Hand-over after the visit to a grounds contractor, for a radio-controlled tracked flail mower

The customer keeps road banks, flood dykes and orchards. He runs about a dozen machines, does his own repairs in a yard with hand tools, and counts every lost day. He wants his people off the slope, standing aside with a handset. We see 300 machines a year at a middle price.

**Work**
- Cut 1000 mm of rank grass and brush in one pass; the machine must not flatten growth before cutting it.
- Cutting height set from the handset, from 25 mm or lower to 180 mm or higher.
- 3 km/h on the level.
- Mow along banks of up to 45 degrees. Climb straight up 15 degrees for the length of a bank, and 45 degrees for a few seconds to get over a crest.
- Average ground pressure below 25 kPa; the dykes are soft.
- Six hours a day without mains. Short stops for fuel or energy are fine.

**Transport**
- Trailer bay 1650 long, 1350 wide and 950 mm high; at most 425 kg.

**Safety and knocks**
- A stop command, by radio or on the machine, brings the flails to rest within 7 s.
- The top of whatever leads at the front takes 500 N pushing rearward. Any hand control on the machine takes 200 N.

**Surroundings**
- Wet grass, dust, stones, and baler twine that winds itself round shafts. Machines are kept under a roof and cleaned with compressed air.
- His chargers are 24 V.

**Repairs**
- Flails, tracks and other wearing parts are changed in his yard, with as few different spares as possible and from ordinary trade stock. A blunt or broken flail must not cost him a rotor.

The designer's answer:

Positions on the machine are y rearward and z above ground. Those on the tilting head are measured from the rotor's axis.

## What the bank asks of the drives

I assume 375 kg and a rolling resistance of 8% of the weight. The track's cords run at 88.5 + 7 = 95.5 mm from the sprocket's axis.

- 15 degrees: 3679 N x (0.259 + 0.077) / 2 x 0.0955 m = 59 N m per track.
- 45 degrees: 3679 N x (0.707 + 0.057) / 2 x 0.0955 m = 134 N m per track, for seconds.

Six hours of mowing at about 12 kW is some 70 kWh, far too much battery for 425 kg. A petrol engine therefore drives the flails: 11.8 kW at 3600 rpm, or 31 N m.

## Head first, tracks behind

The flails go in front, so growth is cut before the tracks reach it. The tracks measure 980 mm over their outer edges and the flails sweep 999 mm, so the tracks run on mown ground, since the skids clear the flails' ends.

The hard question is how the head rises without upsetting its belts.

| Choice | Taken | Alternative | Why it loses |
|---|---|---|---|
| Lift | Head, engine and belts on one cradle, pivoted at y 775, z 232 | Head hinged on the belt drive's cross shaft | Going down from mid-height to the 20 mm cut swings the rotor about 148 mm rearward and drives the hood's rear edge into the tracks |
| | | Engine fixed, head alone tilting about the same pivot | The first belt's centre distance would run from 397 to 435 mm |
| Flail drive | Two belt stages | 24 V electric motor | 11.8 kW / 24 V = 490 A |
| Track drive | Two electric gearmotors | Hydraulic motors | They need a large pump on the engine, and a dead engine strands the machine on the bank |

The cradle's price is that the ram lifts the engine too.

## Lifting the cradle

The cradle turns 13.5 degrees in two bronze bushes on a 25 mm shaft. This moves the flail tips from about 20 to 200 mm above ground. At the bottom the skids touch down and guard the cut. They are only 30 mm wide, to stay outside the flails' ends, and so 8 mm thick: that gives 320 mm³ against bending, where 80 x 5 mm would give 333.

I estimate 980 N m to lift the head. The ram's shortest lever is 184 mm, so it must push 5.3 kN. A 32 mm bore has 804 mm² and needs 66 bar; the pump gives 100 and its relief valve opens at 120. Check valves hold the height, but a burst hose would drop the head. For work beneath it, a 25 mm steel bar carries it. With the head fully up, the bar is pushed in from the side, over the track, through both chassis walls and both cradle arms, 220 mm from the pivot. There it takes 980 N m / 0.22 m = 4.5 kN, half at each arm: 2227 N x 56.5 mm / 1527 mm³ = 82 MPa, against 305 for C45. Otherwise it is kept bolted across the walls, behind the engine. There is no position sensor: the operator watches the head.

## Flails, and the twine that hunts their bearings

Pulleys of 125 and 140 mm in both stages bring 3600 rpm down to 2870. Tips at 156 mm radius then move at 47 m/s.

Twenty pairs of blades swing on C45 bushes and M12 bolts. The pairs stand 49 mm apart and each sweeps 68 mm, so their paths overlap. Two opposed helices spread the cutting round the turn. Both long edges of a blade are ground, so a blunt one is turned round. Blades are 42CrMo4 at 44 HRC; whether they stand up to stones has to be tested.

The rotor is an 89 x 5 mm tube with welded stubs, ground and balanced after welding. A fixed ring reaches into each tube end, to keep twine off the stub.

## Letting go of the flails

One lever carries both the clutch roller and a brake shoe, so the two cannot act together. A 24 V actuator swings it through a preloaded spring of 14 N/mm, which follows belt stretch. At rest the relays run the actuator out: the belt slackens, then the shoe presses on the belt at the cross shaft. The full 60 mm stroke at 20 mm/s takes 3 s, and I estimate 2 s more for braking.

The stop button also opens the main contactor and earths the ignition. The starter works only with the clutch out.

## Tracks and their supply

Each 850 W motor gives 2.7 N m x 30 x 0.9 = 73 N m continuously and 180 N m at peak. At 100 rpm, ten teeth of 60 mm pitch give 60 m/min, or 3.6 km/h. Spring brakes close when power is off. To hold on 45 degrees they need 3679 N x 0.707 / 2 x 0.0955 m = 124 N m per track, or 4.1 N m at each motor; the gearmotors must be ordered with that.

Ground contact runs 663 mm from idler to last road wheel. Two 150 mm tracks give 3679 N / (2 x 150 x 663 mm²) = 18.5 kPa.

A 28 V, 54 A generator charges two 12 V, 20 Ah batteries. Two motors at 40 A can exceed it, and the batteries cover the difference.

## Front bar and hand lever

The front bar is 25 x 2 mm tube. With the head raised, 500 N gives 484 N across the legs: 484 x 290 mm / 2 legs / 770 mm³ = 91 MPa in each leg. Pushed over one leg, that leg sees up to 484 N x 290 mm / 770 mm³ = 182 MPa at its upper bolt. The crossbar sees at most 500 N x 1052 mm / 4 / 770 mm³ = 171 MPa at its middle, against 235 for S235. The throttle lever is a 12 mm S355 rod: 200 N x 172 mm / 170 mm³ = 203 MPa, against 355.

## Pieces for 300 machines a year

This volume pays for weld jigs, not for casting or press tools. Plates and folded sheet carry most of the design.

| Family | Material | Process and what it asks |
|---|---|---|
| Chassis walls, floor, track beams, head plates, cradle arms | S235, 4 to 8 mm | Laser, some folded; flat parts with straight bends |
| Skids | S355, 8 mm | Laser, rolled at the bends |
| Electrics box, belt guards | DC01, 2 mm | Laser, folded or rolled |
| Cross members | S235 square tube | Sawn square |
| Cage, front bar | S235 round tube | Mandrel bending, notched rails |
| Rotor tube, discs, lugs | S355 | Sawn, turned, laser; welded |
| Shafts, pins, axles, road wheels | C45 | Turned |
| Sprockets | C45, 12 mm | Laser |
| Blades | 42CrMo4 | Laser, bent, hardened, ground |
| Clutch roller | 6061-T6 | Turned; bearing seats one grade tighter, since it runs warm |

Bought: engine, gearmotors, generator, pump, ram, actuator, tracks, belts, pulleys, batteries and controller. All wheels and belt rollers share one ball bearing, 6203, twenty in all. Rotor and cross shaft share four UCF206 units.

## Leads across a moving joint

Track motor leads drop through the 17 mm gap between the tray and the box's front wall. Engine and generator leads leave through grommets in that wall and hang slack to the cradle near its pivot. Two hoses reach the ram.

## Building it, and mending it in a yard

1. Weld, machine and paint the chassis and head.
2. Fit wheels, gearmotors, pump and ram, then the loaded electrics tray and the prop bar.
3. Lift the rotor into the head through slots open at the bottom. Add bearings, skids, engine, belts and guards.
4. Lower the head in, push the pivot shaft through and pin the ram.
5. Fit the throttle lever and cage, hook on the tracks with the sprockets loose, then bolt and tension. Add the front bar.

A flail pair comes off with one bolt. The first belt goes on with the clutch roller unbolted, the second with its tensioner drawn back. Holes in the floor reach the engine's bolts with the head down.

## Check against the brief

| Target | Verdict |
|---|---|
| 1000 mm cut, growth not flattened | Width met to within 1 mm: the flails sweep 999 mm, and the 30 mm skids run outside their ends. Skids 80 mm wide would ride down 30 mm of growth under each end and leave 999 - 2 x 30 = about 940 mm. Flattening not met beside the cut: at the lowest cut each skid presses a strip about 32 mm wide there. Whether the next pass cuts that strip, and whether skids this narrow sink into a soft dyke, has to be tested. If either goes wrong, the skids must move behind the rotor, inside the cut, and be made wider. The front bar bends tall stems, as does the belt case beside the cut; both are to be tested |
| Height 25 to 180 mm | Met: about 20 to 200 mm |
| 3 km/h | Met: 3.6 km/h at rated motor speed |
| 15 degree climb | Met on torque, 59 of 73 N m; battery drain to be tested |
| 45 degree climb, seconds | Met on torque, 134 of 180 N m; grip, and the batteries and 125 A breaker at up to about 150 A, to be tested. So as not to tip rearward, the centre of gravity must lie further ahead of the last road wheel than it is high; to be measured |
| 45 degrees along the bank | To be tested: with the head raised, the centre of gravity must stay below 490 mm, half the width over the tracks, by a reserve for bumps and for its offset toward the belts, since at 490 mm it tips; sideways grip, which must equal the load square to the slope, and the engine's oil supply at that lean need confirming, or it takes spiked tracks and another engine |
| 25 kPa | Met: 18.5 kPa average |
| Six hours without mains | Met on the level, with refuelling from a can (6.5 L tank): rolling takes 14 of 73 N m per track, or about 15 A for both, against the generator's 54 A. Hilly ground to be tested |
| 1650 x 1350 x 950 mm | Met: about 1480 (head down) x 1204 x 846 mm |
| 425 kg | Estimated 375 kg; to be weighed |
| Flails stopped in 7 s | To be tested; about 5 s expected |
| 500 N at front, 200 N on control | Bar and lever rod met: at most 182 and 203 MPa. The slot in 2 mm sheet that stops the lever is to be tested, as are stop button, key switch, breaker, the brakes' hand releases and the engine's own levers |
| Wet grass, dust, stones, twine | To be tested |
| 24 V chargers | Met: 24 V socket on the box |
| Yard repairs, few spares | Partly met: a blunt or broken flail unbolts from the rotor's lugs and leaves the rotor in use; most wear parts are bolted, and bearings and belts are catalogue types; blades, flail bushes, sprockets, skids, road wheels, idlers, belt rollers and the clutch arm with its welded brake shoe are made for this machine. Blades and bushes must become catalogue types, with lug gap, tip radius, swept width and balance worked out again |
| Middle price | Not costed; parts and labour must be priced for 300 a year before release |

Limits in use, and hazards still open:

- Facing straight downhill, the machine should tip onto its skids at about 28 degrees. Steep banks are mown along their contours. A tilt sensor on the relay board keeps the tracks from driving or turning it nose-down near that angle: the track commands pass through the board's processor, which holds back those that would. The angle must be worked out again from the weighed machine, and the sensor's setting tested.
- The electrics box is vented, not sealed, so it must never be hosed.
- Chaff must be blown out of belt guard and belt case. The right side plate closes the case's inboard side to a 2.5 mm gap; a plate no larger than the cross shaft's bearing needs would leave about 25 mm open beside the belt. The guard's inboard side is still open, so hands are not yet kept from its belts. Bolted mesh must close it wherever a hand can reach a running belt. The mesh's shape, and its way out past exhaust, generator and belts, have to be worked out; belt changes then take longer.

To the buyer: the model that follows still lacks two changes. We can't release the machine until the belt guard's mesh and the catalogue blades and bushes are in. Would you accept sprockets, skids, road wheels, idlers, belt rollers and clutch arms that only we supply?

design.py (build123d, millimetres) builds the pieces and their assembly, and ends with product, the parts list, where each made piece names the folder of its shop programs. Its other words: bodies: what moves as one, the first standing still; joins: how the copies of a body hold; joints: a tree, each at 0 in the pose drawn; stops: copies that meet at the end of a range; loops: pins that close a linkage; couples: gears, screws, belts and cables; rolls: how it runs on the floor; springs: their two ends; cables: drawn only; order: each copy with the way it comes from, and how far; show: about six seconds of the product at work; along: threaded on before the wire is fixed; yearly: how many are made in a year; spec: the ratings, loads, sizes and flows of such a product; drives: what moves each axis; tools: tool points with their payload. Part 1 of 4:

FILE: design.py
"""Radio-controlled tracked flail mower, 1000 mm cut.

x runs across to the machine's left, y rearward, z up. Head, engine and generator ride on one cradle, which a ram
tilts in the chassis. Their sizes stand in the head's own frame: origin on the rotor's axis, engine deck level.
"""

import math
from contextlib import contextmanager
from functools import cache

from build123d import *


SIDES = (1, -1)  # left, right
LOW = (Align.CENTER, Align.CENTER, Align.MIN)
HIGH = (Align.CENTER, Align.CENTER, Align.MAX)
SHEET = 2  # covers and guards
LEAD_IN = 0.5
CLEAR = {3: 3.4, 4: 4.5, 6: 6.6, 8: 9, 10: 11, 12: 13}
PITCH = {3: 0.5, 4: 0.7, 5: 0.8, 6: 1, 8: 1.25, 10: 1.5, 12: 1.75}
TUBE, TUBE_WALL = 40, 3  # square tube of the cross members
VENT, VENT_X = 6, 100  # lets the air out of welded tubes
KEY_W, KEY_H, KEY_L, KEY_SHAFT, KEY_HUB = 8, 7, 50, 4, 3.3  # DIN 6885 A, with the keyways' depths

# Chassis
WALL_X, WALL_T = 294, 5
WALL_OUT = WALL_X + WALL_T
WALL_FRONT, WALL_REAR, WALL_LOW, WALL_TOP = 265, 1195, 95, 385
WALL_SEAM = 497  # the nose is butt-welded on from inside
FLOOR_Z, FLOOR_T = 100, 4
FLOOR_TUBE_Y = 588
FLOOR_HOLE = 32
FENDER_X, FENDER_FRONT = 392, 272
FENDER_Z = WALL_TOP + WALL_T
PIVOT = (775, 232)
PIVOT_D, PIVOT_SHAFT_D, BOSS_D, BOSS_H, BOSS_SPIGOT = 25, 24.96, 45, 12, 36
TILT, LIFT_RANGE = 9, [-6.5, 7]  # the ram's ends, where the cut is 20 and 200 high
PROP_R, PROP_PARK = 220, (948, 352)  # the bar that props the raised head: its distance from the pivot, and where it is kept
OUTRIGGERS, OUTRIGGER_Z, OUTRIGGER_W = (500, 940), 128, 60
GUSSETS, GUSSET_H, GUSSET_REACH = (735, 850), 95, 95

# Running gear
TRACK_X, TRACK_W, TRACK_PITCH, TRACK_LINKS = 415, 150, 60, 34
CARCASS, TREAD, HORN = 14, 14, 24
SPROCKET, SPROCKET_R, SPROCKET_T, TEETH, TOOTH_H = (1065, 240), 88.5, 12, 10, 15
SPROCKET_PCD, SPROCKET_BOLTS = 72, 6
WHEEL_R, WHEEL_W, WHEEL_RIM, HUB_D = 50, 84, 12, 48
WHEELS = [(y, CARCASS + TREAD + WHEEL_R) for y in (585, 825, 1060)]
IDLER_R, IDLER_T, IDLER_SEAT = 85, 15, 52
IDLER = (397, CARCASS + TREAD + IDLER_R)
BALL_D, BALL_OD, BALL_W, BALL_BACK = 17, 40, 12, 34  # bearing 6203, and the bore behind its shoulder
BALL_SEAT = BALL_OD - 0.02  # N7
ALLOY_SEAT = BALL_OD - 0.03  # P7, one grade tighter for aluminium that runs warm
BEAM_W, BEAM_T, BEAM_FRONT, BEAM_REAR, BEAM_LOW, BEAM_TOP = 110, 5, 345, 1105, 45, 163
BEAM_IN = BEAM_W - 2 * BEAM_T
AXLE_L, AXLE_D, AXLE_BORE = BEAM_IN - 0.5, 22, 10.5  # it slips between the coated webs, and its bolt draws them up
PIN_THREAD = 20  # M10 in the ends of pins and shafts
SPACER_D, SPACER_L = 23, (AXLE_L - WHEEL_W) / 2
FORK_T, FORK_W, FORK_TOP = 4, BEAM_IN - 1, BEAM_TOP - BEAM_T - 0.5
TENSION_Z, TENSION_L, TONGUE_Y, STOP_Y, POST_T, POST_W, POST_ROOT = 192, 120, 640, 741, 20, 26, 30
GEARBOX_R, GEARBOX_T, GEARBOX_BOLTS, NECK_D, MOTOR_OFFSET = 62, 65, 72, 56, 95
MOTOR_D, MOTOR_L, OUTPUT_D = 110, 157, 30
HUB_X, HUB_BODY, HUB_FLANGE, HUB_FLANGE_T, HUB_SPIGOT = 362, 50, 96, 12, 40
HUB_L = TRACK_X + SPROCKET_T / 2 - HUB_X
BRIDGE_Z, BRIDGE_T = SPROCKET[1] + GEARBOX_R, 6
BRIDGE_BOLTS = [(s * 250, SPROCKET[0] - back) for s in SIDES for back in (10, 43)]
PUMP_Y = 1085
PUMP_BOLTS = [(s * 22, PUMP_Y) for s in SIDES]
FILLER, FILLER_TOP, FILLER_CAP = (192, 1114), 412, 22  # the oil tank's neck rises through the tray

# Rear box
BOX_FRONT, BOX_RIDGE, BOX_TOP, BOX_EAVE = 965, 1076, 567, 530
BOX_REAR = WALL_REAR + SHEET
LID_X, LID_LIP, LID_SCREW = WALL_OUT + 0.2, 24, (1062, 553)
FANS, FAN, FAN_T, FAN_HOLES = ((1137, 442), (1080, 482)), 92, 25, 82.5
STOP_BUTTON, KEY_SWITCH, PANEL_HOLE = (1135, 508), (1068, 457), 22.3
DISPLAY, DISPLAY_CUT = (1066, 507), (56, 28)
BREAKER, BREAKER_CUT = (1003, 455), (36, 45)
BREAKER_SCREWS = [(s * BREAKER_CUT[0] / 4, way * 31) for s in SIDES for way in SIDES]
SOCKET, SOCKET_CUT = (35, 481), (90, 24)
GROMMETS, GROMMET_HOLE = ((-79, 521), (255, 378)), 35
CLIPS = [(239, 520), (-239, 520), (56, 527), (-42, 527)]
CLINCH_HOLE = 8.7  # self-clinching nut M6
TRAY_Z, TRAY_T, TRAY_Y, TRAY_DEEP, LEDGE_W, LEDGE_T = 330, 3, 1081, 188, 28, 8
TRAY_TOP = TRAY_Z + TRAY_T
TRAY_BOLTS = [(s * (WALL_X - LEDGE_W / 2), TRAY_Y + way * 81) for s in SIDES for way in SIDES]
BATTERY, BATTERY_X = (77, 181, 167), 97
PAD, PAD_GAP = (150, 16, 5), 3.5  # foam round the batteries, squeezed by 30%
STRAP_LEG, STRAP_FOOT, STRAP_TOP, STRAP_W = BATTERY[0] + PAD_GAP, BATTERY[0] + 30, BATTERY[2] + PAD_GAP, 40
STRAP_BOLTS = [(BATTERY_X + s * (BATTERY[0] + 18), TRAY_Y) for s in SIDES]
CONTROLLER, CONTROLLER_AT = (124, 144, 52), (-82, TRAY_Y)
CONTROLLER_BOLTS = [(s * 45, way * 80) for s in SIDES for way in SIDES]
CONTACTOR_AT, CONTACTOR_BOLTS = (232, 1060), [(0, way * 32) for way in SIDES]
FUSES, FUSES_AT, FUSES_BOLTS = (52, 60, 36), (236, 1139), [(s * 35, 0) for s in SIDES]
UNIT_BOLTS = [(x + u, y + v) for (x, y), feet in ((CONTROLLER_AT, CONTROLLER_BOLTS), (CONTACTOR_AT, CONTACTOR_BOLTS), (FUSES_AT, FUSES_BOLTS)) for u, v in feet]
BOARD, BOARD_AT, STANDOFF_H, STANDOFF_D = (100, 160, 1.6), (-208, TRAY_Y), 12, 4.2
BOARD_PLUGS = {name: (33, y) for name, y in (("engine", -54), ("clutch", -20), ("pump", 12), ("fans", 33), ("supply", 51), ("receiver", 68))}
PLUG_H = 7  # where a lead ends in its plug, above the board
BOARD_HOLES = [(s * (BOARD[0] / 2 - 5), way * (BOARD[1] / 2 - 5)) for s in SIDES for way in (-1, 0, 1)]

# Cage and hand lever
CAGE_X, CAGE_Y, CAGE_SPAN, CAGE_TOP, CAGE_LEAN, CAGE_R, CAGE_D = 368, 616, 532, 830, 6.5, 80, 32
CAGE_RAILS, ROUND_WALL, FOOT_T, FOOT_BOLT = 256, 2, 5, 55
CAGE_FEET = [CAGE_Y + way * CAGE_SPAN / 2 for way in SIDES]
CAGE_LOW = FENDER_Z + FOOT_T / 2
LEVER_X, LEVER_AT, LEVER_LEAN, LEVER_SWING = -330, (1040, 416), 14, 34
LEVER_T, LEVER_D, LEVER_NECK, LEVER_L, KNOB_THREAD = 10, 12, 64, 144, 16
LEVER_BOX_X, LEVER_BOX_TOP, LEVER_BOX_FRONT, LEVER_BOX_REAR, LEVER_BASE_T = -356, 486, 983, 1117, 3
FRICTION_D, FRICTION_T, LEVER_SLEEVE = 30, 1.5, 15
DISC_SPRING = (8.2, 16, 0.9, 1)  # DIN 2093 A: bore, outside, thickness, and its height as pressed from 1.25
NIPPLE, WIRE_X, SHEATH_Z = 53, LEVER_X - 9, 466  # the throttle wire, which is drawn 31, and its sheath's stop
LEVER_BASE_X = LEVER_X + LEVER_T / 2 + FRICTION_T
LEVER_BOLTS = [(-340, y) for y in (998, 1102)]

# Head shell
PLATE_X, PLATE_T = 505, 8
PLATE_OUT = PLATE_X + PLATE_T
SUNK_HOLE, SUNK_D = 12, 22.4  # ISO 10642 M10: nothing stands into the flails' way
HOOD_T, HOOD_TOP, HOOD_BACK = 4, 205, 190
HOOD = [(HOOD_BACK, -45), (HOOD_BACK, 140), (135, HOOD_TOP), (-72, HOOD_TOP), (-213, 64), (-238, 64), (-238, 30)]
ROTOR_SLOT = 40
RIB_T, RIB_REACH, RIB_TOP, RIBS = 5, 30, 240, (128, 196)  # they brace the right plate's ear
SKID = [(-266, 60), (-260, 5), (-185, -105), (-45, -172), (60, -172), (184, -102)]
SKID_X, SKID_W, SKID_T, SKID_R = 516, 30, 8, 80  # outside the flails' ends
TAB_W, TAB_H, TAB_T, SKID_TABS = 36, 45, 6, ((1, 63), (2, 69), (4, 98))  # run of the skid, and distance along it
PUSH_AT, PUSH_LEAN, PUSH_H, PUSH_D, PUSH_R = (-146, 156), 30.5, 277, 25, 60
PUSH_RAILS, PUSH_RAIL_D, PUSH_BOLTS, PUSH_SOCKET, PUSH_SOCKET_T = (71, 174), 20, (-13, -64), 77, 3
PUSH_POCKET = PUSH_D + 1  # the coated tube slips in, and two bolts pin it
PUSH_X = PLATE_OUT + PUSH_POCKET / 2
STRIP_Y, STRIP_L, STRIP_W, STRIP_H = 12, 820, 116, 14
STRIP_BOLTS = [(s * (STRIP_L / 2 + 14), STRIP_Y) for s in SIDES]

ARM_X, ARM_T, ARM_TOP = 236, 8, 150
ARM_OUT = ARM_X + ARM_T
HEAD_PIVOT, PIVOT_TUBE_D, PIVOT_TUBE_BORE = (770, 92), 42, 30
BUSH_D, BUSH_L, BUSH_FLANGE, BUSH_FLANGE_T = 32, 25, 39, 3.5
PIVOT_TUBE_L = 2 * (WALL_X - BUSH_FLANGE_T - 1)
DECK_Z, DECK_T, DECK_TUBE_Y = 124, 6, 320
UNDER_DECK = DECK_Z - DECK_T
LUG_T, LUG_RISE, LUG_REACH, LUG_R, RAM_PIN_D, RAM_EYE_W = 8, 41, 25, 18, 16, 20
RAM_PIN_GRIP = RAM_EYE_W + 1 + 2 * LUG_T
RAM_FOOT = (FLOOR_TUBE_Y - TUBE / 2 - LUG_REACH, FLOOR_Z + FLOOR_T + LUG_RISE)
RAM_EYE = (DECK_TUBE_Y + TUBE / 2 + LUG_REACH, UNDER_DECK - LUG_RISE)
RAM_CLOSED, RAM_STROKE, RAM_BORE, RAM_ROD, RAM_TUBE, RAM_PORTS = 195, 50, 32, 20, 42, (38, 110)
PORT_H = RAM_TUBE / 2 + 10

# Rotor
ROTOR_D, ROTOR_WALL, ROTOR_L, DISC_T, DISC_GAP = 89, 5, 2 * PLATE_X - 5, 10, 70
DISC_D, INNER_DISC = ROTOR_D - 2 * ROTOR_WALL - 0.1, 390
WRAP_D, WRAP_WALL, WRAP_L = 76, 3, 23  # a fixed ring reaches into each end of the tube, and keeps grass and twine off the stub
WEIGHT, WEIGHT_X = (36, 20, 6), 480  # balance weights
JOURNAL_STOCK, RELIEF_D, RELIEF_W = 0.9, 29.6, 2  # stock on the diameter, which is ground off the welded rotor, and the wheel's relief
SHAFT_D, SHOULDER_D, FLOAT = 30, 35, 1.5  # one shoulder of each shaft stands off its bearing by FLOAT
ROTOR_SEAT = PLATE_OUT + SHEET
STATIONS, STATION_PITCH, PIN_R = 20, 49, 75
FLAIL_LUG_T, FLAIL_LUG_R, FLAIL_BUSH_D, FLAIL_BUSH_BORE, FLAIL_BUSH_L = 8, 20, 18, 12.2, 11
FLAIL_GAP, FLAIL_BOLT_L, FLAIL_SHANK = FLAIL_BUSH_L + 0.6, 50, 27  # the bolt's plain shank bears in both lugs
BLADE_T, BLADE_W, BLADE_SHANK, BLADE_L, BLADE_BEND, BLADE_R, BEVEL, BEVEL_LAND = 5, 40, 37, 52, 35, 10, 30, 0.5
UCF, UCF_BOLTS, UCF_FLANGE, UCF_HUB, UCF_MIDDLE, UCF_BACK, UCF_H = 108, 83, 14, 31, 18, 2.1, 40.2  # UCF206
UCF_HOLES = [(u * UCF_BOLTS / 2, v * UCF_BOLTS / 2) for v in (-1, 1) for u in (-1, 1)]
STUB_FROM = INNER_DISC - 8
PLUG_D, PLUGS = 12, [Pos(s * (INNER_DISC + DISC_T / 2), 0, 0) * Rot(turn, 0, 0) for s in SIDES for turn in (0, 120, 240)]  # plug welds

# Belt drives
CROSS, CRANK, GENERATOR = (200, 270), (615, DECK_Z + 133), (376, DECK_Z + 64)
SMALL_PULLEY_D, PULLEY_D = 125, 140  # in both stages: 3600 rpm become 2870
CHARGE_PULLEY_D, GENERATOR_PULLEY_D = 112, 80
PULLEY_W, GROOVE_PITCH, CHARGE_PULLEY_W, CHARGE_HUB_L, BELT_BACK = 63, 19, 21.5, 25.5, 6
PK_RIBS, PK_PITCH, PK_RIB, PK_BACK, PK_RIM = 12, 3.56, 2.4, 2.6, 46  # ISO 9982: this belt may be bent back round the small roller that the case has room for
PK_SET = 53  # the set screw stands in the hub, beside the belt
CRANK_D, CRANK_SHOULDER = 25, -96
FIRST_X = CRANK_SHOULDER - CHARGE_HUB_L - PULLEY_W / 2
CHARGE_X = CRANK_SHOULDER - CHARGE_PULLEY_W / 2
ROLLER_D, CLUTCH_ROLLER_D, ROLLER_W, ROLLER_OFF, ROLLER_PIN_D, ROLLER_RECESS = 80, 160, 62, 27, 28, 5
ROLLER_SEAT, CLIP_GROOVE = ROLLER_W - ROLLER_RECESS, (16.2, 1.1)  # DIN 471 17 x 1
WASHER_T, BIG_WASHER_T = 2.5, 3  # ISO 7093, M10 and M12
SLIDE_T, SLIDE_W, SLIDE_BOLT_OFF, SLIDE_BOLT_SPAN = 8, 66, -36, 40
TENSIONER_ALONG, TENSIONER_OFF, TENSIONER_SLOT = 180, 27, (9, 44)  # the slots give 15 of slack to fit the belt, and take up 20
JACK_OFF, JACK_T, JACK_W, JACK_H = 100, 12, 30, SLIDE_T + 12
RIBBED_X = -PLATE_OUT - SLIDE_T - ROLLER_OFF - ROLLER_W / 2
SECOND_X = RIBBED_X - (PULLEY_W - PK_RIM) / 2
CLUTCH_T, CLUTCH_AT, CLUTCH_REACH, CLUTCH_RISE, CLUTCH_LEG = 10, (268, 160), 150, 16, 115
CLUTCH_X = FIRST_X - ROLLER_W / 2 - ROLLER_OFF - CLUTCH_T
CLUTCH_D, CLUTCH_COLLAR, CLUTCH_HUB, CLUTCH_HUB_L, CLUTCH_SWING = 20, 30, 28, 36, 14  # released, the belt is 28 slack
SHOE_T, SHOE_AT, SHOE_ARC, SHOE_LEAD = 6, -80, 30, 6  # where the brake meets the belt's back, on the cross shaft's pulley
SHOE_R, SHOE_L = PULLEY_D / 2 + BELT_BACK, ROLLER_OFF + ROLLER_W
KEEPERS, KEEPER_D, KEEPER_L = ((460, 344), (590, 337)), 10, 120  # they hold the slack belt down, so that it leaves the engine's pulley
ROD_IN, ROD_STROKE, ROD_PIN, ROD_GAP, CHEEK_T = 165, 60, 6, 20.5, 4
CHEEK_X = CLUTCH_X + CLUTCH_T + ROD_GAP
LINK_X, LINK_D, LINK_BLOCK, LINK_BLOCK_T, LINK_THREAD = CHEEK_X - ROD_GAP / 2, 12, 30, 10, 32
SPRING_WIRE, SPRING_D, SPRING_COILS, SPRING_FREE, SPRING_SET = 4, 28, 13.5, 122, 100  # 14 N/mm: 310 N between its lugs
LINK_PULL = 19  # the actuator's travel after the roller has met the belt: 570 N
SEAT_D, SEAT_L, SEAT_FLANGE, SEAT_FLANGE_T, SEAT_PILOT = 20, 33, 34, 5, 6
SPRING_LUG_T, SPRING_L = 8, SPRING_SET - LINK_PULL
SECOND_C, SECOND_ANGLE = math.hypot(*CROSS), math.degrees(math.atan2(CROSS[1], CROSS[0]))
ENGINE_FOOT = 20
ENGINE_BOLTS = [(x, CRANK[0] + y) for x in (-45, 58) for y in (-104, 92)]
GENERATOR_BOLTS = [(x, GENERATOR[0] + y) for x in (-45, 105) for y in (-16, 34)]
GENERATOR_TRAVEL, GENERATOR_PAD = 20, 68
SERVICE_HOLES = ENGINE_BOLTS + [(x, y + 6) for x, y in GENERATOR_BOLTS]  # in the floor: with the head down, a socket reaches these bolts

CASE_X, CASE_LOW_R, CASE_TOP_R, CASE_TAB_T = -627, 92, 84, 4
CASE_TAB_REACH, CASE_TAPER = 25, math.degrees(math.asin((CASE_LOW_R - CASE_TOP_R) / SECOND_C))
CASE_W = -ROTOR_SEAT - 0.5 - CASE_X - SHEET
GUARD_R, GUARD_FRONT, GUARD_X, COWL_X = 88, 264, -96, -92
GUARD_TOP = CROSS[1] + GUARD_R - 2
GUARD_LAP = 24  # the guard lies on the arm's ear, and the cowl on the guard
GUARD_BOLTS = [(y, 137) for y in (320, 660)] + [(GUARD_FRONT + GUARD_LAP / 2, z) for z in (200, 315)]
LAP_BOLTS = [(x, GUARD_FRONT + GUARD_LAP / 2) for x in (-205, -110)]
COWL_BOLTS = [(x, CROSS[0] - GUARD_R - 14) for x in (-205, -122)]
SLEEVE_W, SLEEVE_L, SLEEVE_FLANGE_T = 45, 212, 3
COVER_X, COVER_W, COVER_FRONT = 36, 162, 262
COVER_BOLTS = [(COVER_X + s * 55, COVER_FRONT - 14) for s in SIDES]
COVER_TOP_BOLTS = [(COVER_X + s * 55, GENERATOR[0]) for s in SIDES]

HEAD = Pos(0, *PIVOT) * Rot(-TILT, 0, 0) * Pos(0, -HEAD_PIVOT[0], -HEAD_PIVOT[1])


def polar(length, angle, start=(0, 0)):
    return start[0] + length * math.cos(math.radians(angle)), start[1] + length * math.sin(math.radians(angle))


def heading(a, b):
    return math.degrees(math.atan2(b[1] - a[1], b[0] - a[0]))


def case_bolt(side, along):
    """A bolt of the belt case, on its front (1) or rear (-1) flank, and the way that its tab points."""
    out = SECOND_ANGLE + side * (90 - CASE_TAPER)
    return polar(along, out - side * 90, polar(CASE_LOW_R - 1 + CASE_TAB_REACH, out)), out


def on_push(along):
    return polar(along, 90 + PUSH_LEAN, PUSH_AT)


def tab_seat(run, along):
    """Where a tab stands on the skid, and the slope there."""
    slope = heading(SKID[run], SKID[run + 1])
    return polar(SKID_T, slope + 90, polar(along, slope, SKID[run])), slope


def on_slide(off, along=0):
    """Out from the middle line of the second belt, where its roller runs."""
    return polar(off, SECOND_ANGLE - 90, polar(TENSIONER_ALONG + along, SECOND_ANGLE))


TENSIONER, SLIDE_BOLTS = on_slide(TENSIONER_OFF), [on_slide(SLIDE_BOLT_OFF, way * SLIDE_BOLT_SPAN / 2) for way in SIDES]
CLUTCH_ROLLER, CLUTCH_EYE = polar(CLUTCH_REACH, CLUTCH_RISE, CLUTCH_AT), polar(CLUTCH_LEG, -90, CLUTCH_AT)
ROD_ANCHOR = polar(ROD_IN, 0, CLUTCH_EYE)
SEAT_FRONT = ROD_ANCHOR[0] + LINK_BLOCK + LINK_BLOCK_T + LINK_PULL + SEAT_L  # the inner face of the front lug
SEAT_REAR = SEAT_FRONT + SPRING_L + 2 * SEAT_FLANGE_T
LINK_L = SEAT_REAR + SEAT_L + 22 - ROD_ANCHOR[0] - LINK_BLOCK
SHOE_CENTRE = polar(math.dist(CLUTCH_AT, CROSS), heading(CLUTCH_AT, CROSS) + CLUTCH_SWING, CLUTCH_AT)  # on the pulley's axis, once released
SHOE_WAY = SHOE_AT + CLUTCH_SWING
CASE_BOLTS = [case_bolt(1, 66), case_bolt(-1, 110)]
SKID_BOLTS = [polar(TAB_H, slope + 90, foot) for foot, slope in (tab_seat(*tab) for tab in SKID_TABS)]
SUNK_HOLES = UCF_HOLES + SKID_BOLTS
PROP_ARM, PROP_WALL = polar(PROP_R, 180, HEAD_PIVOT), polar(PROP_R, 180 - TILT - LIFT_RANGE[1], PIVOT)  # these holes meet when the head is fully up


def outline(*corners):
    """A face from corners (u, v) or (u, v, radius)."""
    with BuildSketch() as sketch:
        with BuildLine():
            FilletPolyline(*[c[:2] for c in corners], radius=[c[2] if len(c) > 2 else 0 for c in corners], close=True)
        make_face()
    return sketch.sketch


def strip(points, t, r):
    """The section of a bent sheet that lies left of the points; r is the inner radius, unless a point has its own."""
    radii = []
    for a, b, c in zip(points, points[1:], points[2:]):
        to_left = (b[0] - a[0]) * (c[1] - b[1]) > (b[1] - a[1]) * (c[0] - b[0])
        radii.append((b[2] if len(b) > 2 else r) + t * to_left)
    with BuildLine() as line:
        FilletPolyline(*[p[:2] for p in points], radius=radii)
    face = Face(line.wire().offset_2d(t, side=Side.LEFT))
    return face if face.normal_at().Z > 0 else -face


def loop(wheels):
    """A closed band anticlockwise round wheels (u, v, radius); a negative radius presses on its back."""
    runs = []
    for a, b in zip(wheels, wheels[1:] + wheels[:1]):
        out = heading(a, b) - math.degrees(math.acos((a[2] - b[2]) / math.dist(a[:2], b[:2])))
        runs.append((polar(a[2], out, a), polar(b[2], out, b)))
    with BuildLine() as band:
        for (start, end), (onward, _) in zip(runs, runs[1:] + runs[:1]):
            Line(start, end)
            TangentArc(end, onward, tangent=Vector(end) - Vector(start))
    return band.wire()


def round_tube(d):
    with BuildSketch() as section:
        Circle(d / 2)
        Circle(d / 2 - ROUND_WALL, mode=Mode.SUBTRACT)
    return section.sketch


def box_tube(w, h, wall, length):
    with BuildPart() as tube:
        with BuildSketch(Plane.YZ):
            RectangleRounded(w, h, 2 * wall)
            RectangleRounded(w - 2 * wall, h - 2 * wall, wall, mode=Mode.SUBTRACT)
        extrude(amount=length / 2, both=True)
    return tube.part


def turned(*profile):
    """A body about z from corners (diameter, z) or (diameter, z, chamfer)."""
    with BuildPart() as body:
        with BuildSketch(Plane.XZ) as section:
            Polygon(*[(c[0] / 2, c[1]) for c in profile], align=None)
            for d, z, size in (c for c in profile if len(c) > 2):
                chamfer(section.vertices().sort_by_distance((d / 2, z, 0))[0], size)
        revolve(axis=Axis.Z)
    return body.part


def block(x, y, z, radius=0):
    """A box between the limits x, y and z, with rounded edges."""
    with BuildPart() as body:
        with Locations((x[0], y[0], z[0])):
            Box(x[1] - x[0], y[1] - y[0], z[1] - z[0], align=Align.MIN)
        if radius:
            fillet(body.edges(), radius)
    return body.part


def holes(places, d):
    """Holes in the open sketch."""
    with Locations(*places):
        Circle(d / 2, mode=Mode.SUBTRACT)


def slots(places, travel, d, angle=0):
    with Locations(*places):
        SlotCenterToCenter(travel, d, rotation=angle, mode=Mode.SUBTRACT)


def around(centre, offsets):
    return [(centre[0] + u, centre[1] + v) for u, v in offsets]


def square(side):
    return [(u * side / 2, v * side / 2) for u in SIDES for v in SIDES]


# ---------------------------------------------------------------- chassis


def make_side_wall():
    with BuildPart() as wall:
        with BuildSketch(Plane.YZ):
            add(outline((WALL_SEAM, WALL_TOP), (WALL_SEAM, WALL_LOW), (1108, WALL_LOW, 10), (WALL_REAR, 148), (WALL_REAR, WALL_TOP)))
            holes([PIVOT], BOSS_SPIGOT + 0.3)
            holes([SPROCKET], NECK_D + 0.5)
            holes([PROP_WALL], PIVOT_D + 2)
            holes([PROP_PARK], PIVOT_D + 0.5)
            holes(around(SPROCKET, square(GEARBOX_BOLTS)), CLEAR[10])
            holes([(y, OUTRIGGER_Z) for y in (OUTRIGGERS[0] + 14, OUTRIGGERS[1], FLOOR_TUBE_Y)], VENT)
        extrude(amount=WALL_T / 2, both=True)
    return wall.part


def make_wall_nose():
    with BuildPart() as nose:
        with BuildSketch(Plane.YZ):
            add(outline((WALL_FRONT, WALL_TOP), (WALL_FRONT, 165, 10), (335, WALL_LOW, 10), (WALL_SEAM, WALL_LOW), (WALL_SEAM, WALL_TOP)))
        extrude(amount=WALL_T / 2, both=True)
    return nose.part


def make_floor():
    with BuildPart() as floor:
        with BuildSketch(Plane.YZ):
            add(strip([(271, 166), (337, FLOOR_Z), (1106, FLOOR_Z), (WALL_REAR - 0.5, 154)], FLOOR_T, FLOOR_T))
        extrude(amount=WALL_X, both=True)
        with BuildSketch(Plane.XY.offset(FLOOR_Z)):  # drains and service holes
            with Locations(*[(s * 200, y) for s in SIDES for y in (450, 880, 1080)], *SERVICE_HOLES):
                Circle(FLOOR_HOLE / 2)
        extrude(amount=FLOOR_T, mode=Mode.SUBTRACT)
    return floor.part


def make_floor_tube():
    return box_tube(TUBE, TUBE, TUBE_WALL, 2 * WALL_X)


def make_outrigger():
    return box_tube(OUTRIGGER_W, TUBE, TUBE_WALL, TRACK_X - BEAM_W / 2 - WALL_OUT)


def make_gusset():
    with BuildPart() as gusset:
        with BuildSketch(Plane.XZ):
            add(outline((0, 0), (GUSSET_REACH, 0), (GUSSET_REACH, 8), (10, GUSSET_H), (0, GUSSET_H)))
        extrude(amount=WALL_T / 2, both=True)
    return gusset.part


def fender(extra_holes):
    with BuildPart() as plate:
        with BuildSketch():
            add(outline((WALL_X, FENDER_FRONT), (FENDER_X, FENDER_FRONT, 5), (FENDER_X, 950), (FENDER_X - 16, BOX_REAR, 3), (WALL_X, BOX_REAR)))
            holes([(CAGE_X, y - FOOT_BOLT) for y in CAGE_FEET], CLEAR[8])
            if extra_holes:
                holes(extra_holes, CLEAR[6])
        extrude(amount=WALL_T / 2, both=True)
    return plate.part


def make_left_fender():
    return fender([])


def make_right_fender():
    return fender([(-x, y) for x, y in LEVER_BOLTS])


def make_ram_lug():
    foot = (-LUG_REACH, -LUG_RISE)
    with BuildPart() as lug:
        with BuildSketch(Plane.YZ):
            add(outline((foot[0] + 6, foot[1]), (LUG_R, foot[1]), (LUG_R, LUG_R, LUG_R), (foot[0], LUG_R, 3), (foot[0], foot[1] + 6)))
            holes([(0, 0)], RAM_PIN_D + 0.3)
        extrude(amount=LUG_T / 2, both=True)
    return lug.part


def make_ram_pin():
    d, floor = RAM_PIN_D - 0.05, PIN_THREAD - RAM_PIN_GRIP
    return turned((0, 4), (22, 4, LEAD_IN), (22, 0), (d, 0), (d, -RAM_PIN_GRIP, LEAD_IN), (10, -RAM_PIN_GRIP), (10, floor), (0, floor))


def make_pivot_boss():
    return turned((PIVOT_D, -WALL_T, LEAD_IN), (BOSS_SPIGOT, -WALL_T, LEAD_IN), (BOSS_SPIGOT, 0), (BOSS_D, 0), (BOSS_D, BOSS_H, 1), (PIVOT_D, BOSS_H, LEAD_IN))


def cross_bar(end):
    """It runs from wall to wall and is tapped at both ends."""
    d = PIVOT_SHAFT_D
    return turned((0, PIN_THREAD - end), (10, PIN_THREAD - end), (10, -end), (d, -end, 1), (d, end, 1), (10, end), (10, end - PIN_THREAD), (0, end - PIN_THREAD))


def make_pivot_shaft():
    return cross_bar(WALL_OUT + BOSS_H)


def make_prop_bar():
    return cross_bar(WALL_OUT)


def make_ledge():
    with BuildPart() as ledge:
        with BuildSketch():
            Rectangle(LEDGE_W, LEDGE_W)
            holes([(0, 0)], 6)
        extrude(amount=-LEDGE_T)
    return ledge.part


def make_bridge():
    with BuildPart() as bridge:
        with BuildSketch():
            add(outline((-264, 1008, 6), (264, 1008, 6), (264, 1070, 6), (60, 1115, 20), (-60, 1115, 20), (-264, 1070, 6)))
            holes(BRIDGE_BOLTS + PUMP_BOLTS, CLEAR[8])
        extrude(amount=BRIDGE_T)
    return bridge.part


# ---------------------------------------------------------------- running gear


def make_track_beam():
    half = BEAM_W / 2
    with BuildPart() as beam:
        with BuildSketch(Plane.XZ.offset(-BEAM_REAR)):
            add(strip([(half, BEAM_LOW), (half, BEAM_TOP), (-half, BEAM_TOP), (-half, BEAM_LOW)], BEAM_T, BEAM_T))
        extrude(amount=BEAM_REAR - BEAM_FRONT)
        with BuildSketch(Plane.YZ):
            Polygon((BEAM_FRONT, BEAM_LOW), (BEAM_FRONT + 25, BEAM_LOW), (BEAM_FRONT, BEAM_LOW + 25), align=None)
            Polygon((BEAM_REAR - 20, BEAM_LOW), (BEAM_REAR, BEAM_LOW), (BEAM_REAR, BEAM_LOW + 65), align=None)
            with Locations(*WHEELS):
                Circle(CLEAR[10] / 2)
            with Locations((IDLER[0] + 18, IDLER[1])):
                SlotCenterToCenter(76, CLEAR[10])
        extrude(amount=half, both=True, mode=Mode.SUBTRACT)
        with BuildSketch(Plane.XY.offset(BEAM_TOP)):  # ways for idler, tension screw and sprocket
            with Locations((0, BEAM_FRONT)):
                RectangleRounded(64, 340, 10)
            with Locations((0, STOP_Y + POST_T + 4)):
                RectangleRounded(POST_W + 2, 170, 4, align=(Align.CENTER, Align.MAX))
            with Locations((0, BEAM_REAR)):
                RectangleRounded(42, 260, 6)
        extrude(amount=-BEAM_T, mode=Mode.SUBTRACT)
    return beam.part


def make_idler_fork():
    half, low, front, rear = FORK_W / 2, IDLER[1] - 24, IDLER[0] - 14, TONGUE_Y + 2 * POST_T
    with BuildPart() as fork:
        with BuildSketch(Plane.XZ.offset(-rear)):
            add(strip([(half, low), (half, FORK_TOP), (-half, FORK_TOP), (-half, low)], FORK_T, FORK_T))
        extrude(amount=rear - front)
        with BuildSketch(Plane.YZ):  # the jaws push on the axle's spacers
            with Locations((IDLER[0] - 20, IDLER[1])):
                SlotCenterToCenter(40, SPACER_D + 0.3)
            Polygon((IDLER[0] + 60, low), (rear, low), (rear, low + 26), (IDLER[0] + 110, low + 26), align=None)
        extrude(amount=half, both=True, mode=Mode.SUBTRACT)
        with BuildSketch(Plane.XY.offset(FORK_TOP)):
            with Locations((0, front)):
                RectangleRounded(30, 216, 8)
            with Locations((0, TONGUE_Y + POST_T / 2)):
                Rectangle(POST_W + 0.6, POST_T + 0.6)
        extrude(amount=-FORK_T, mode=Mode.SUBTRACT)
    return fork.part


def post(width, roof, thread):
    """It stands through the top of a channel of that inner width, and its root is welded to both webs. Its round head clears the horns of a track that sags 20."""
    half, shoulder = width / 2 - 0.2, roof - TENSION_Z
    side = [(half, shoulder - POST_ROOT), (half, shoulder - 6), (half - 6, shoulder), (POST_W / 2, shoulder), (POST_W / 2, POST_W / 2, POST_W / 2 - 1)]
    with BuildPart() as plate:
        with BuildSketch(Plane.XZ):
            add(outline(*side, *[(-u, *rest) for u, *rest in side[::-1]]))
            if thread:
                holes([(0, 0)], thread)
        extrude(amount=-POST_T)
    return plate.part


def make_fork_tongue():
    return post(FORK_W - 2 * FORK_T, FORK_TOP - FORK_T, 12)


def make_tension_stop():
    return post(BEAM_IN, BEAM_TOP - BEAM_T, 0)


def wheel_bore():
    """Two bearing seats with their shoulders, from the upper end down."""
    end, seat = WHEEL_W / 2, WHEEL_W / 2 - BALL_W
    return [(BALL_SEAT, end, LEAD_IN), (BALL_SEAT, seat), (BALL_BACK, seat), (BALL_BACK, -seat), (BALL_SEAT, -seat), (BALL_SEAT, -end, LEAD_IN)]


def make_road_wheel():
    end, rim, d = WHEEL_W / 2, WHEEL_W / 2 - WHEEL_RIM, 2 * WHEEL_R
    return turned(*wheel_bore(), (d, -end, 1.5), (d, -rim), (HUB_D, -rim), (HUB_D, rim), (d, rim), (d, end, 1.5))


def make_idler_hub():
    return turned(*wheel_bore(), (IDLER_SEAT, -WHEEL_W / 2, 1), (IDLER_SEAT, WHEEL_W / 2, 1))


def make_idler_disc():
    with BuildPart() as disc:
        with BuildSketch():
            Circle(IDLER_R)
            holes([(0, 0)], IDLER_SEAT + 0.3)
            holes([polar(55, 72 * k) for k in range(5)], 26)
        extrude(amount=IDLER_T / 2, both=True)
    return disc.part


def make_axle():
    end, seat = AXLE_L / 2, WHEEL_W / 2 - BALL_W
    half = [(AXLE_BORE, end), (BALL_D, end, LEAD_IN), (BALL_D, seat), (AXLE_D, seat)]
    return turned(*[(d, -z, *edge) for d, z, *edge in half], *half[::-1])


def make_axle_spacer():
    return turned((BALL_D + 0.2, 0), (SPACER_D, 0, LEAD_IN), (SPACER_D, SPACER_L, LEAD_IN), (BALL_D + 0.2, SPACER_L))


def make_sprocket():
    root, tip = SPROCKET_R - 0.1, SPROCKET_R + TOOTH_H
    with BuildPart() as sprocket:
        with BuildSketch():
            Circle(root)
            with PolarLocations(0, TEETH):
                add(outline((root - 6, -15.5), (tip, -7, 4), (tip, 7, 4), (root - 6, 15.5)))
            holes([(0, 0)], HUB_SPIGOT + 0.3)
            holes([polar(SPROCKET_PCD / 2, 30 + 360 * k / SPROCKET_BOLTS) for k in range(SPROCKET_BOLTS)], CLEAR[8])
            holes([polar(61, 360 * k / SPROCKET_BOLTS) for k in range(SPROCKET_BOLTS)], 28)
        extrude(amount=SPROCKET_T / 2, both=True)
    return sprocket.part


def keyway(bore, length):
    """The DIN 6885 keyway of a hub, in the open part."""
    Box(bore / 2 + KEY_HUB, KEY_W, length, align=(Align.MIN, Align.CENTER, Align.MIN), mode=Mode.SUBTRACT)


def make_sprocket_hub():
    seat = HUB_L - SPROCKET_T
    with BuildPart() as hub:
        add(turned((OUTPUT_D, 0, LEAD_IN), (HUB_BODY, 0, 1), (HUB_BODY, seat - HUB_FLANGE_T), (HUB_FLANGE, seat - HUB_FLANGE_T, 1), (HUB_FLANGE, seat, 1),
                   (HUB_SPIGOT, seat), (HUB_SPIGOT, HUB_L, 1), (OUTPUT_D, HUB_L, LEAD_IN)))
        keyway(OUTPUT_D, HUB_L)
        with Locations((0, 0, seat)), PolarLocations(SPROCKET_PCD / 2, SPROCKET_BOLTS, 30):
            Hole(4, HUB_FLANGE_T)
    return hub.part


def track_line(out):
    return loop([(*IDLER, IDLER_R + out), (*WHEELS[-1], WHEEL_R + out), (*SPROCKET, SPROCKET_R + out)])


def make_track():
    cords = track_line(CARCASS / 2)
    first = cords.param_at_point((SPROCKET[0] + SPROCKET_R + CARCASS / 2, SPROCKET[1], 0))

    def links(shift):
        """Frames on the cords, x along the track and y outward; at shift 0 they lie at the windows."""
        spots = [(first + (k + shift) / TRACK_LINKS) % 1 for k in range(TRACK_LINKS)]
        return [Location(cords @ s, heading((0, 0), tuple(cords % s)) + 180) for s in spots]

    tread = outline((-19, 2), (19, 2), (10, CARCASS / 2 + TREAD + 1), (-10, CARCASS / 2 + TREAD + 1))
    horn = outline((-15, -3), (-6, -CARCASS / 2 - HORN, 3), (6, -CARCASS / 2 - HORN, 3), (15, -3))
    with BuildPart() as track:
        with BuildSketch(Plane.YZ):
            add(Face(track_line(CARCASS)))
            add(Face(track_line(0)), mode=Mode.SUBTRACT)
        extrude(amount=TRACK_W / 2, both=True)
        with BuildSketch(Plane.YZ):  # windows for the sprocket's teeth, between the steel bars
            with Locations(*links(0)):
                Rectangle(34, CARCASS + 10)
        extrude(amount=SPROCKET_T / 2 + 1.5, both=True, mode=Mode.SUBTRACT)
        for s in SIDES:
            with BuildSketch(Plane.YZ.offset(s * 10)):
                with Locations(*links(0.5)):
                    add(horn)
            extrude(amount=s * 18)
            with BuildSketch(Plane.YZ.offset(s * 9)):  # the two rows of cleats are staggered
                with Locations(*links(0.5 + s / 4)):
                    add(tread)
                add(Face(track_line(CARCASS + TREAD)), mode=Mode.INTERSECT)
            extrude(amount=s * (TRACK_W / 2 - 9))
    return track.part


# ---------------------------------------------------------------- rear box


def vent(centre):
    """Three rings of three slots and the four screw holes of a fan, as a sketch round the centre."""
    with BuildSketch(mode=Mode.PRIVATE) as grille:
        for radius, gap in ((16, 56), (26.5, 28), (37, 20)):
            for k in range(3):
                SlotArc(Edge.make_circle(radius, start_angle=120 * k - 30 + gap / 2, end_angle=120 * k + 90 - gap / 2), 5)
        with Locations(*square(FAN_HOLES)):
            Circle(CLEAR[4] / 2)
    return Pos(*centre) * grille.sketch


def make_box_shell():
    rear_top = BOX_EAVE - 5
    with BuildPart() as shell:
        with BuildSketch(Plane.XY.offset(FENDER_Z)):
            add(strip([(WALL_OUT, BOX_FRONT), (WALL_OUT, BOX_REAR), (-WALL_OUT, BOX_REAR), (-WALL_OUT, BOX_FRONT)], SHEET, SHEET))
        extrude(amount=BOX_TOP - FENDER_Z)
        with BuildSketch(Plane.YZ):
            Polygon((BOX_FRONT, BOX_TOP - 4.5), (BOX_RIDGE - 1, BOX_TOP - 4.5), (BOX_REAR - 6, rear_top), (BOX_REAR, rear_top), (BOX_REAR, BOX_TOP), (BOX_FRONT, BOX_TOP), align=None)
        extrude(amount=WALL_OUT, both=True, mode=Mode.SUBTRACT)
        with BuildSketch(Plane.XZ.offset(-BOX_REAR)):  # the rear wall runs on down between the tracks
            with Locations((0, WALL_TOP)):
                Rectangle(2 * WALL_OUT, WALL_TOP - 150, align=(Align.CENTER, Align.MAX))
                Rectangle(2 * (WALL_X - 1), WALL_T, align=(Align.CENTER, Align.MIN))
        extrude(amount=SHEET)
        for s, fan in zip(SIDES, FANS):
            with BuildSketch(Plane.YZ.offset(s * WALL_OUT)):
                add(vent(fan))
                with Locations(LID_SCREW):
                    Circle(CLINCH_HOLE / 2)
            extrude(amount=-s * SHEET, mode=Mode.SUBTRACT)
        with BuildSketch(Plane.YZ.offset(WALL_OUT)):  # switch panel
            with Locations(STOP_BUTTON, KEY_SWITCH):
                Circle(PANEL_HOLE / 2)
            with Locations(DISPLAY):
                Rectangle(DISPLAY_CUT[0] + 0.3, DISPLAY_CUT[1] + 0.3)
            with Locations(BREAKER):
                Rectangle(BREAKER_CUT[0] + 0.6, BREAKER_CUT[1] + 0.6)
                with Locations(*BREAKER_SCREWS):
                    Circle(CLEAR[4] / 2)
        extrude(amount=-SHEET, mode=Mode.SUBTRACT)
    return shell.part


def make_box_front():
    half, top = WALL_OUT - SHEET, BOX_TOP - SHEET
    with BuildPart() as front:
        with BuildSketch(Plane.XZ):
            Polygon((-WALL_X, TRAY_Z), (WALL_X, TRAY_Z), (WALL_X, FENDER_Z), (half, FENDER_Z), (half, top), (-half, top), (-half, FENDER_Z), (-WALL_X, FENDER_Z), align=None)
            holes(GROMMETS, GROMMET_HOLE)
            holes(CLIPS, CLEAR[6])
            with Locations(SOCKET):
                Rectangle(SOCKET_CUT[0] + 0.3, SOCKET_CUT[1] + 0.3, mode=Mode.SUBTRACT)
        extrude(amount=-SHEET)
    return front.part


def make_lid():
    front, rear, out, flat = BOX_FRONT - 3 - SHEET, BOX_REAR + 0.3 + SHEET, LID_X + SHEET, LID_X - SHEET
    slope, run = heading((BOX_RIDGE, BOX_TOP), (rear, BOX_EAVE)), math.dist((BOX_RIDGE, BOX_TOP), (rear, BOX_EAVE))
    with BuildPart() as lid:
        with BuildSketch(Plane.YZ):
            add(strip([(rear, BOX_EAVE - 28), (rear, BOX_EAVE), (BOX_RIDGE, BOX_TOP), (front, BOX_TOP), (front, BOX_TOP - LID_LIP)], SHEET, SHEET))
        extrude(amount=flat, both=True)
        for tilt, start, length, lip in ((0, -1, BOX_RIDGE - front - 6, LID_LIP), (slope, run - 5, run - 9, 16)):  # side lips
            with BuildSketch(Plane(Pos(0, BOX_RIDGE, BOX_TOP) * Rot(tilt, 0, 0) * Pos(0, start, 0) * Plane.XZ.location)):
                add(strip([(out, -lip), (out, 0), (flat - 5, 0)], SHEET, SHEET))
                mirror(about=Plane.YZ)
            extrude(amount=length)
        with BuildSketch(Plane.YZ):
            with Locations(LID_SCREW):
                Circle(CLEAR[6] / 2)
        extrude(amount=out, both=True, mode=Mode.SUBTRACT)
    return lid.part


def make_tray():
    out, rim = TRAY_DEEP / 2 + TRAY_T, 24
    with BuildPart() as tray:
        with BuildSketch(Plane.YZ):
            add(strip([(TRAY_Y - out, rim), (TRAY_Y - out, 0), (TRAY_Y + out, 0), (TRAY_Y + out, rim)], TRAY_T, TRAY_T))
        extrude(amount=WALL_X - 1, both=True)
        with BuildSketch():
            with Locations(*TRAY_BOLTS):
                Circle(CLEAR[6] / 2)
            with Locations(*STRAP_BOLTS, *UNIT_BOLTS):
                Circle(CLINCH_HOLE / 2)
            with Locations(*around(BOARD_AT, BOARD_HOLES)):
                Circle(STANDOFF_D / 2)
            with Locations(FILLER):
                Circle(FILLER_CAP / 2 + 2)
        extrude(amount=TRAY_T, mode=Mode.SUBTRACT)
    return tray.part


def make_battery_strap():
    with BuildPart() as strap:
        with BuildSketch(Plane.XZ):
            add(strip([(-STRAP_FOOT, 0), (-STRAP_LEG, 0), (-STRAP_LEG, STRAP_TOP), (STRAP_LEG, STRAP_TOP), (STRAP_LEG, 0), (STRAP_FOOT, 0)], SHEET, SHEET))
        extrude(amount=STRAP_W / 2, both=True)
        with BuildSketch():
            with Locations(*[(x - BATTERY_X, 0) for x, _ in STRAP_BOLTS]):
                Circle(CLEAR[6] / 2)
        extrude(amount=SHEET, mode=Mode.SUBTRACT)
    return strap.part


def make_relay_board():
    with BuildPart() as board:
        with BuildSketch():
            Rectangle(*BOARD[:2])
            holes(BOARD_HOLES, 3.2)
        extrude(amount=BOARD[2])
    return board.part


# ---------------------------------------------------------------- cage and hand lever


def hoop(span, height, lean, radius, d):
    """A tube bent to an arch in the yz plane, its feet at z = 0."""
    top = span / 2 - height * math.tan(math.radians(lean))
    with BuildPart() as tube:
        with BuildLine(Plane.YZ) as line:
            FilletPolyline((-span / 2, 0), (-top, height), (top, height), (span / 2, 0), radius=radius)
        with BuildSketch(Plane((0, -span / 2, 0), x_dir=(1, 0, 0), z_dir=(0, *polar(1, 90 - lean)))):
            add(round_tube(d))
        sweep(path=line.wire())
    return tube.part


def rail(span, d, hoop_d):
    """A tube along x, notched at both ends for hoops that run along z."""
    with BuildPart() as tube:
        with BuildSketch(Plane.YZ):
            add(round_tube(d))
        extrude(amount=rail_length(span, hoop_d) / 2, both=True)
        with GridLocations(span, 0, 2, 1):
            Cylinder(hoop_d / 2 + 0.1, 2 * d, mode=Mode.SUBTRACT)
    return tube.part


def rail_length(span, hoop_d):
    return span - hoop_d / 2


def make_cage_hoop():
    return hoop(CAGE_SPAN, CAGE_TOP - CAGE_LOW, CAGE_LEAN, CAGE_R, CAGE_D)


def make_cage_rail():
    return rail(2 * CAGE_X, CAGE_D, CAGE_D)


def make_cage_foot():
    with BuildPart() as foot:
        with BuildSketch():
            with Locations((0, -19)):
                RectangleRounded(2 * (FENDER_X - CAGE_X), 106, 6)
            holes([(0, 0)], CAGE_D + 1)
            holes([(0, -FOOT_BOLT)], CLEAR[8])
        extrude(amount=FOOT_T)
    return foot.part


def make_lever_base():
    wall, top = LEVER_BASE_X + LEVER_BASE_T, LEVER_BOX_TOP - SHEET
    with BuildPart() as base:
        with BuildSketch(Plane.XZ.offset(-LEVER_BOX_REAR)):
            add(strip([(LEVER_BOX_X + SHEET, FENDER_Z), (wall, FENDER_Z), (wall, top)], LEVER_BASE_T, LEVER_BASE_T))
        extrude(amount=LEVER_BOX_REAR - LEVER_BOX_FRONT)
        with BuildSketch(Plane.XY.offset(FENDER_Z)):
            with Locations(*LEVER_BOLTS):
                Circle(CLINCH_HOLE / 2)
        extrude(amount=LEVER_BASE_T, mode=Mode.SUBTRACT)
        with BuildSketch(Plane.YZ.offset(wall)):
            with Locations(LEVER_AT):
                Circle(4.1)
        extrude(amount=-LEVER_BASE_T, mode=Mode.SUBTRACT)
    return base.part


def make_lever_cover():
    nose, rise = LEVER_BOX_FRONT - 46, LEVER_BOX_TOP - SHEET - LEVER_AT[1]
    ahead, back = [rise * math.tan(lean) + LEVER_D / 2 / math.cos(lean) + 0.6 for lean in map(math.radians, (LEVER_LEAN, LEVER_SWING - LEVER_LEAN))]
    with BuildPart() as cover:
        with BuildSketch(Plane.XZ.offset(-LEVER_BOX_REAR)):
            add(strip([(LEVER_BASE_X + 8, LEVER_BOX_TOP), (LEVER_BOX_X, LEVER_BOX_TOP), (LEVER_BOX_X, FENDER_Z)], SHEET, SHEET))
        extrude(amount=LEVER_BOX_REAR - nose)
        with BuildSketch(Plane.YZ.offset(LEVER_BOX_X)):
            with Locations((nose, FENDER_Z)):
                Rectangle(LEVER_BOX_FRONT - nose, 50, align=Align.MIN)
            with Locations(LEVER_AT):
                Circle(4.1)
        extrude(amount=SHEET, mode=Mode.SUBTRACT)
        with BuildSketch(Plane.XY.offset(LEVER_BOX_TOP)):  # the slot's ends stop the lever
            with Locations((LEVER_X, LEVER_AT[0] - ahead)):
                Rectangle(LEVER_D + 1, ahead + back, align=(Align.CENTER, Align.MIN))
        extrude(amount=-SHEET, mode=Mode.SUBTRACT)
    return cover.part


def make_sheath_stop():
    with BuildPart() as stop:
        with BuildSketch(Plane.XZ):
            add(outline((LEVER_BASE_X - WIRE_X, -10), (LEVER_BASE_X - WIRE_X, 10), (-9, 10, 3), (-9, -10, 3)))
            holes([(0, 0)], 3.5)
        extrude(amount=-LEVER_BASE_T)
    return stop.part

def make_lever_eye():
    with BuildPart() as eye:
        with BuildSketch(Plane.YZ):
            Circle(16)
            Polygon((-15, 0), (15, 0), (12, LEVER_NECK), (-12, LEVER_NECK), align=None)
            holes([(0, 0)], 8.3)
            holes([(0, NIPPLE)], 8.3)
        extrude(amount=LEVER_T / 2, both=True)
    return eye.part


def make_lever_rod():
    with BuildPart() as rod:
        Cylinder(LEVER_D / 2, LEVER_L, align=LOW)
    return rod.part


# ---------------------------------------------------------------- head and cradle


def side_plate(top, extra):
    """top: the corners from the rear ear to the hood's crown; extra: a face with further holes."""
    with BuildPart() as plate:
        with BuildSketch(Plane.YZ):
            add(outline(*top, (-75, 215, 160), (-218, 100, 130), (-218, -15, 100), (-70, -150, 90), (55, -150, 50), (HOOD_BACK + 6, -48, 10),
                        (HOOD_BACK + 6, 72), (236, 72), (236, 105)))
            with Locations((0, -100)):
                SlotCenterToCenter(200, ROTOR_SLOT, rotation=90, mode=Mode.SUBTRACT)  # the rotor goes in from below
            holes([(0, 0)], WRAP_D + 0.8)
            holes([on_push(along) for along in PUSH_BOLTS], 6)
            if extra:
                add(extra, mode=Mode.SUBTRACT)
        extrude(amount=PLATE_T / 2, both=True)
    return plate.part


def left_blank():
    return side_plate([(247, 105), (247, 175), (188, 175), (146, 215, 30)], None)


def right_blank():
    with BuildSketch() as drive:
        with Locations(CROSS):
            Circle(ROTOR_SLOT / 2)
            with Locations(*UCF_HOLES):
                Circle(CLEAR[10] / 2)
        with Locations(*SLIDE_BOLTS):
            Circle(5)
        with Locations(*[at for at, _ in CASE_BOLTS]):
            Circle(4)
    rear, top = CROSS[0] + CASE_TOP_R + 4, CROSS[1] + CASE_TOP_R + 4  # the plate closes the belt case's inboard side
    return side_plate([(260, 105, 5), (260, 190), (rear, 218, 5), (rear, top, 10), (140, top, 10), (40, 215)], drive.sketch)


def countersunk(blank, side):
    with BuildPart() as plate:
        add(blank)
        with Locations(*[Plane((-side * PLATE_T / 2, *at), z_dir=(-side, 0, 0)) for at in SUNK_HOLES]):
            CounterSinkHole(SUNK_HOLE / 2, SUNK_D / 2, counter_sink_angle=90)
    return plate.part


def make_left_plate():
    return countersunk(left_blank(), 1)


def make_right_plate():
    return countersunk(right_blank(), -1)


def rib_plate(foot):
    """It stands on the hood or on the rear beam, against the inside of the right plate."""
    with BuildPart() as plate:
        with BuildSketch(Plane.XZ):
            add(outline((0, foot + 6), (6, foot), (RIB_REACH, foot), (RIB_REACH, foot + 8), (10, RIB_TOP), (0, RIB_TOP)))
        extrude(amount=RIB_T / 2, both=True)
    return plate.part


def make_front_rib():
    return rib_plate(HOOD_TOP)


def make_rear_rib():
    return rib_plate(UNDER_DECK)


def make_hood():
    with BuildPart() as hood:
        with BuildSketch(Plane.YZ):
            add(strip(HOOD, HOOD_T, HOOD_T))
        extrude(amount=PLATE_X, both=True)
        with BuildSketch(Plane.XY.offset(HOOD_TOP)):
            with Locations(*STRIP_BOLTS, *COWL_BOLTS):
                Circle(CLINCH_HOLE / 2)
        extrude(amount=-HOOD_T, mode=Mode.SUBTRACT)
    return hood.part


def vented_tube(length):
    with BuildPart() as tube:
        add(box_tube(TUBE, TUBE, TUBE_WALL, length))
        with Locations((VENT_X, 0, -TUBE / 2)):
            Cylinder(VENT / 2, 2 * TUBE_WALL, mode=Mode.SUBTRACT)
    return tube.part


def make_rear_beam():
    return vented_tube(2 * PLATE_X)


def make_deck_tube():
    return vented_tube(2 * ARM_X)


def cradle_arm(top, extra):
    """top: the corners of the upper edge, from the rear forward; extra: a face with further holes."""
    beam_rear, beam_low, end = HOOD_BACK + TUBE, UNDER_DECK - TUBE, HEAD_PIVOT[0] + 38
    with BuildPart() as arm:
        with BuildSketch(Plane.YZ):
            add(outline((HOOD_BACK, UNDER_DECK), (beam_rear, UNDER_DECK), (beam_rear, beam_low), (HOOD_BACK, beam_low), (HOOD_BACK, 10), (210, 10, 5), (300, 54, 60),
                        (end, 54, 36), (end, ARM_TOP, 50), *top, HOOD[1]))
            holes([HEAD_PIVOT], PIVOT_TUBE_D + 0.4)
            holes([PROP_ARM], PIVOT_D + 2)
            if extra:
                add(extra, mode=Mode.SUBTRACT)
        extrude(amount=ARM_T / 2, both=True)
    return arm.part


def make_left_arm():
    return cradle_arm([(HOOD_BACK + 10, ARM_TOP)], None)


def make_right_arm():
    front, rear, top = CROSS[0] - UCF / 2 - 4, GUARD_FRONT + GUARD_LAP, CROSS[1] + UCF / 2 + 4
    slope = (HOOD[2][1] - HOOD[1][1]) / (HOOD[1][0] - HOOD[2][0])
    with BuildSketch() as drive:
        with Locations(CROSS):
            Circle(ROTOR_SLOT / 2)
            with Locations(*UCF_HOLES):
                Circle(CLEAR[10] / 2)
        with Locations(CLUTCH_AT):
            Circle(CLEAR[10] / 2)
        with Locations(*GUARD_BOLTS):
            Circle(3)
    return cradle_arm([(rear, ARM_TOP, 20), (rear, top, 10), (front, top, 10), (front, HOOD[1][1] + slope * (HOOD_BACK - front))], drive.sketch)


def make_deck():
    front, rear = HOOD_BACK + 12, HEAD_PIVOT[0] - 32
    with BuildPart() as deck:
        with BuildSketch():
            with Locations((0, front)):
                Rectangle(2 * ARM_X, rear - front, align=(Align.CENTER, Align.MIN))
            with Locations((LINK_X, CLUTCH_AT[0] - 2)):
                RectangleRounded(48, 62, 4, mode=Mode.SUBTRACT)  # the clutch arm passes here
            with Locations((FIRST_X - ROLLER_OFF / 2, DECK_TUBE_Y + TUBE / 2)):
                RectangleRounded(ROLLER_OFF + ROLLER_W + 8, CLUTCH_ROLLER_D + 6, 4, align=(Align.CENTER, Align.MIN), mode=Mode.SUBTRACT)  # and its roller here
            slots(ENGINE_BOLTS, 20, CLEAR[10], 90)
            slots(GENERATOR_BOLTS, GENERATOR_TRAVEL, CLEAR[8], 90)
            holes(COVER_BOLTS, 6)
        extrude(amount=DECK_T)
    return deck.part


def make_pivot_tube():
    end, seat = PIVOT_TUBE_L / 2, PIVOT_TUBE_L / 2 - BUSH_L
    return turned((BUSH_D, -end, LEAD_IN), (PIVOT_TUBE_D, -end, LEAD_IN), (PIVOT_TUBE_D, end, LEAD_IN), (BUSH_D, end, LEAD_IN), (BUSH_D, seat),
                  (PIVOT_TUBE_BORE, seat), (PIVOT_TUBE_BORE, -seat), (BUSH_D, -seat))


def make_skid():
    with BuildPart() as skid:
        with BuildSketch(Plane.YZ):
            add(strip(SKID, SKID_T, SKID_R))
        extrude(amount=SKID_W / 2, both=True)
    return skid.part


def make_skid_tab():
    with BuildPart() as tab:
        with BuildSketch(Plane.YZ):
            Rectangle(TAB_W, TAB_H, align=(Align.CENTER, Align.MIN))
            with Locations((0, TAB_H)):
                Circle(TAB_W / 2)
            holes([(0, TAB_H)], CLEAR[10])
        extrude(amount=TAB_T / 2, both=True)
    return tab.part
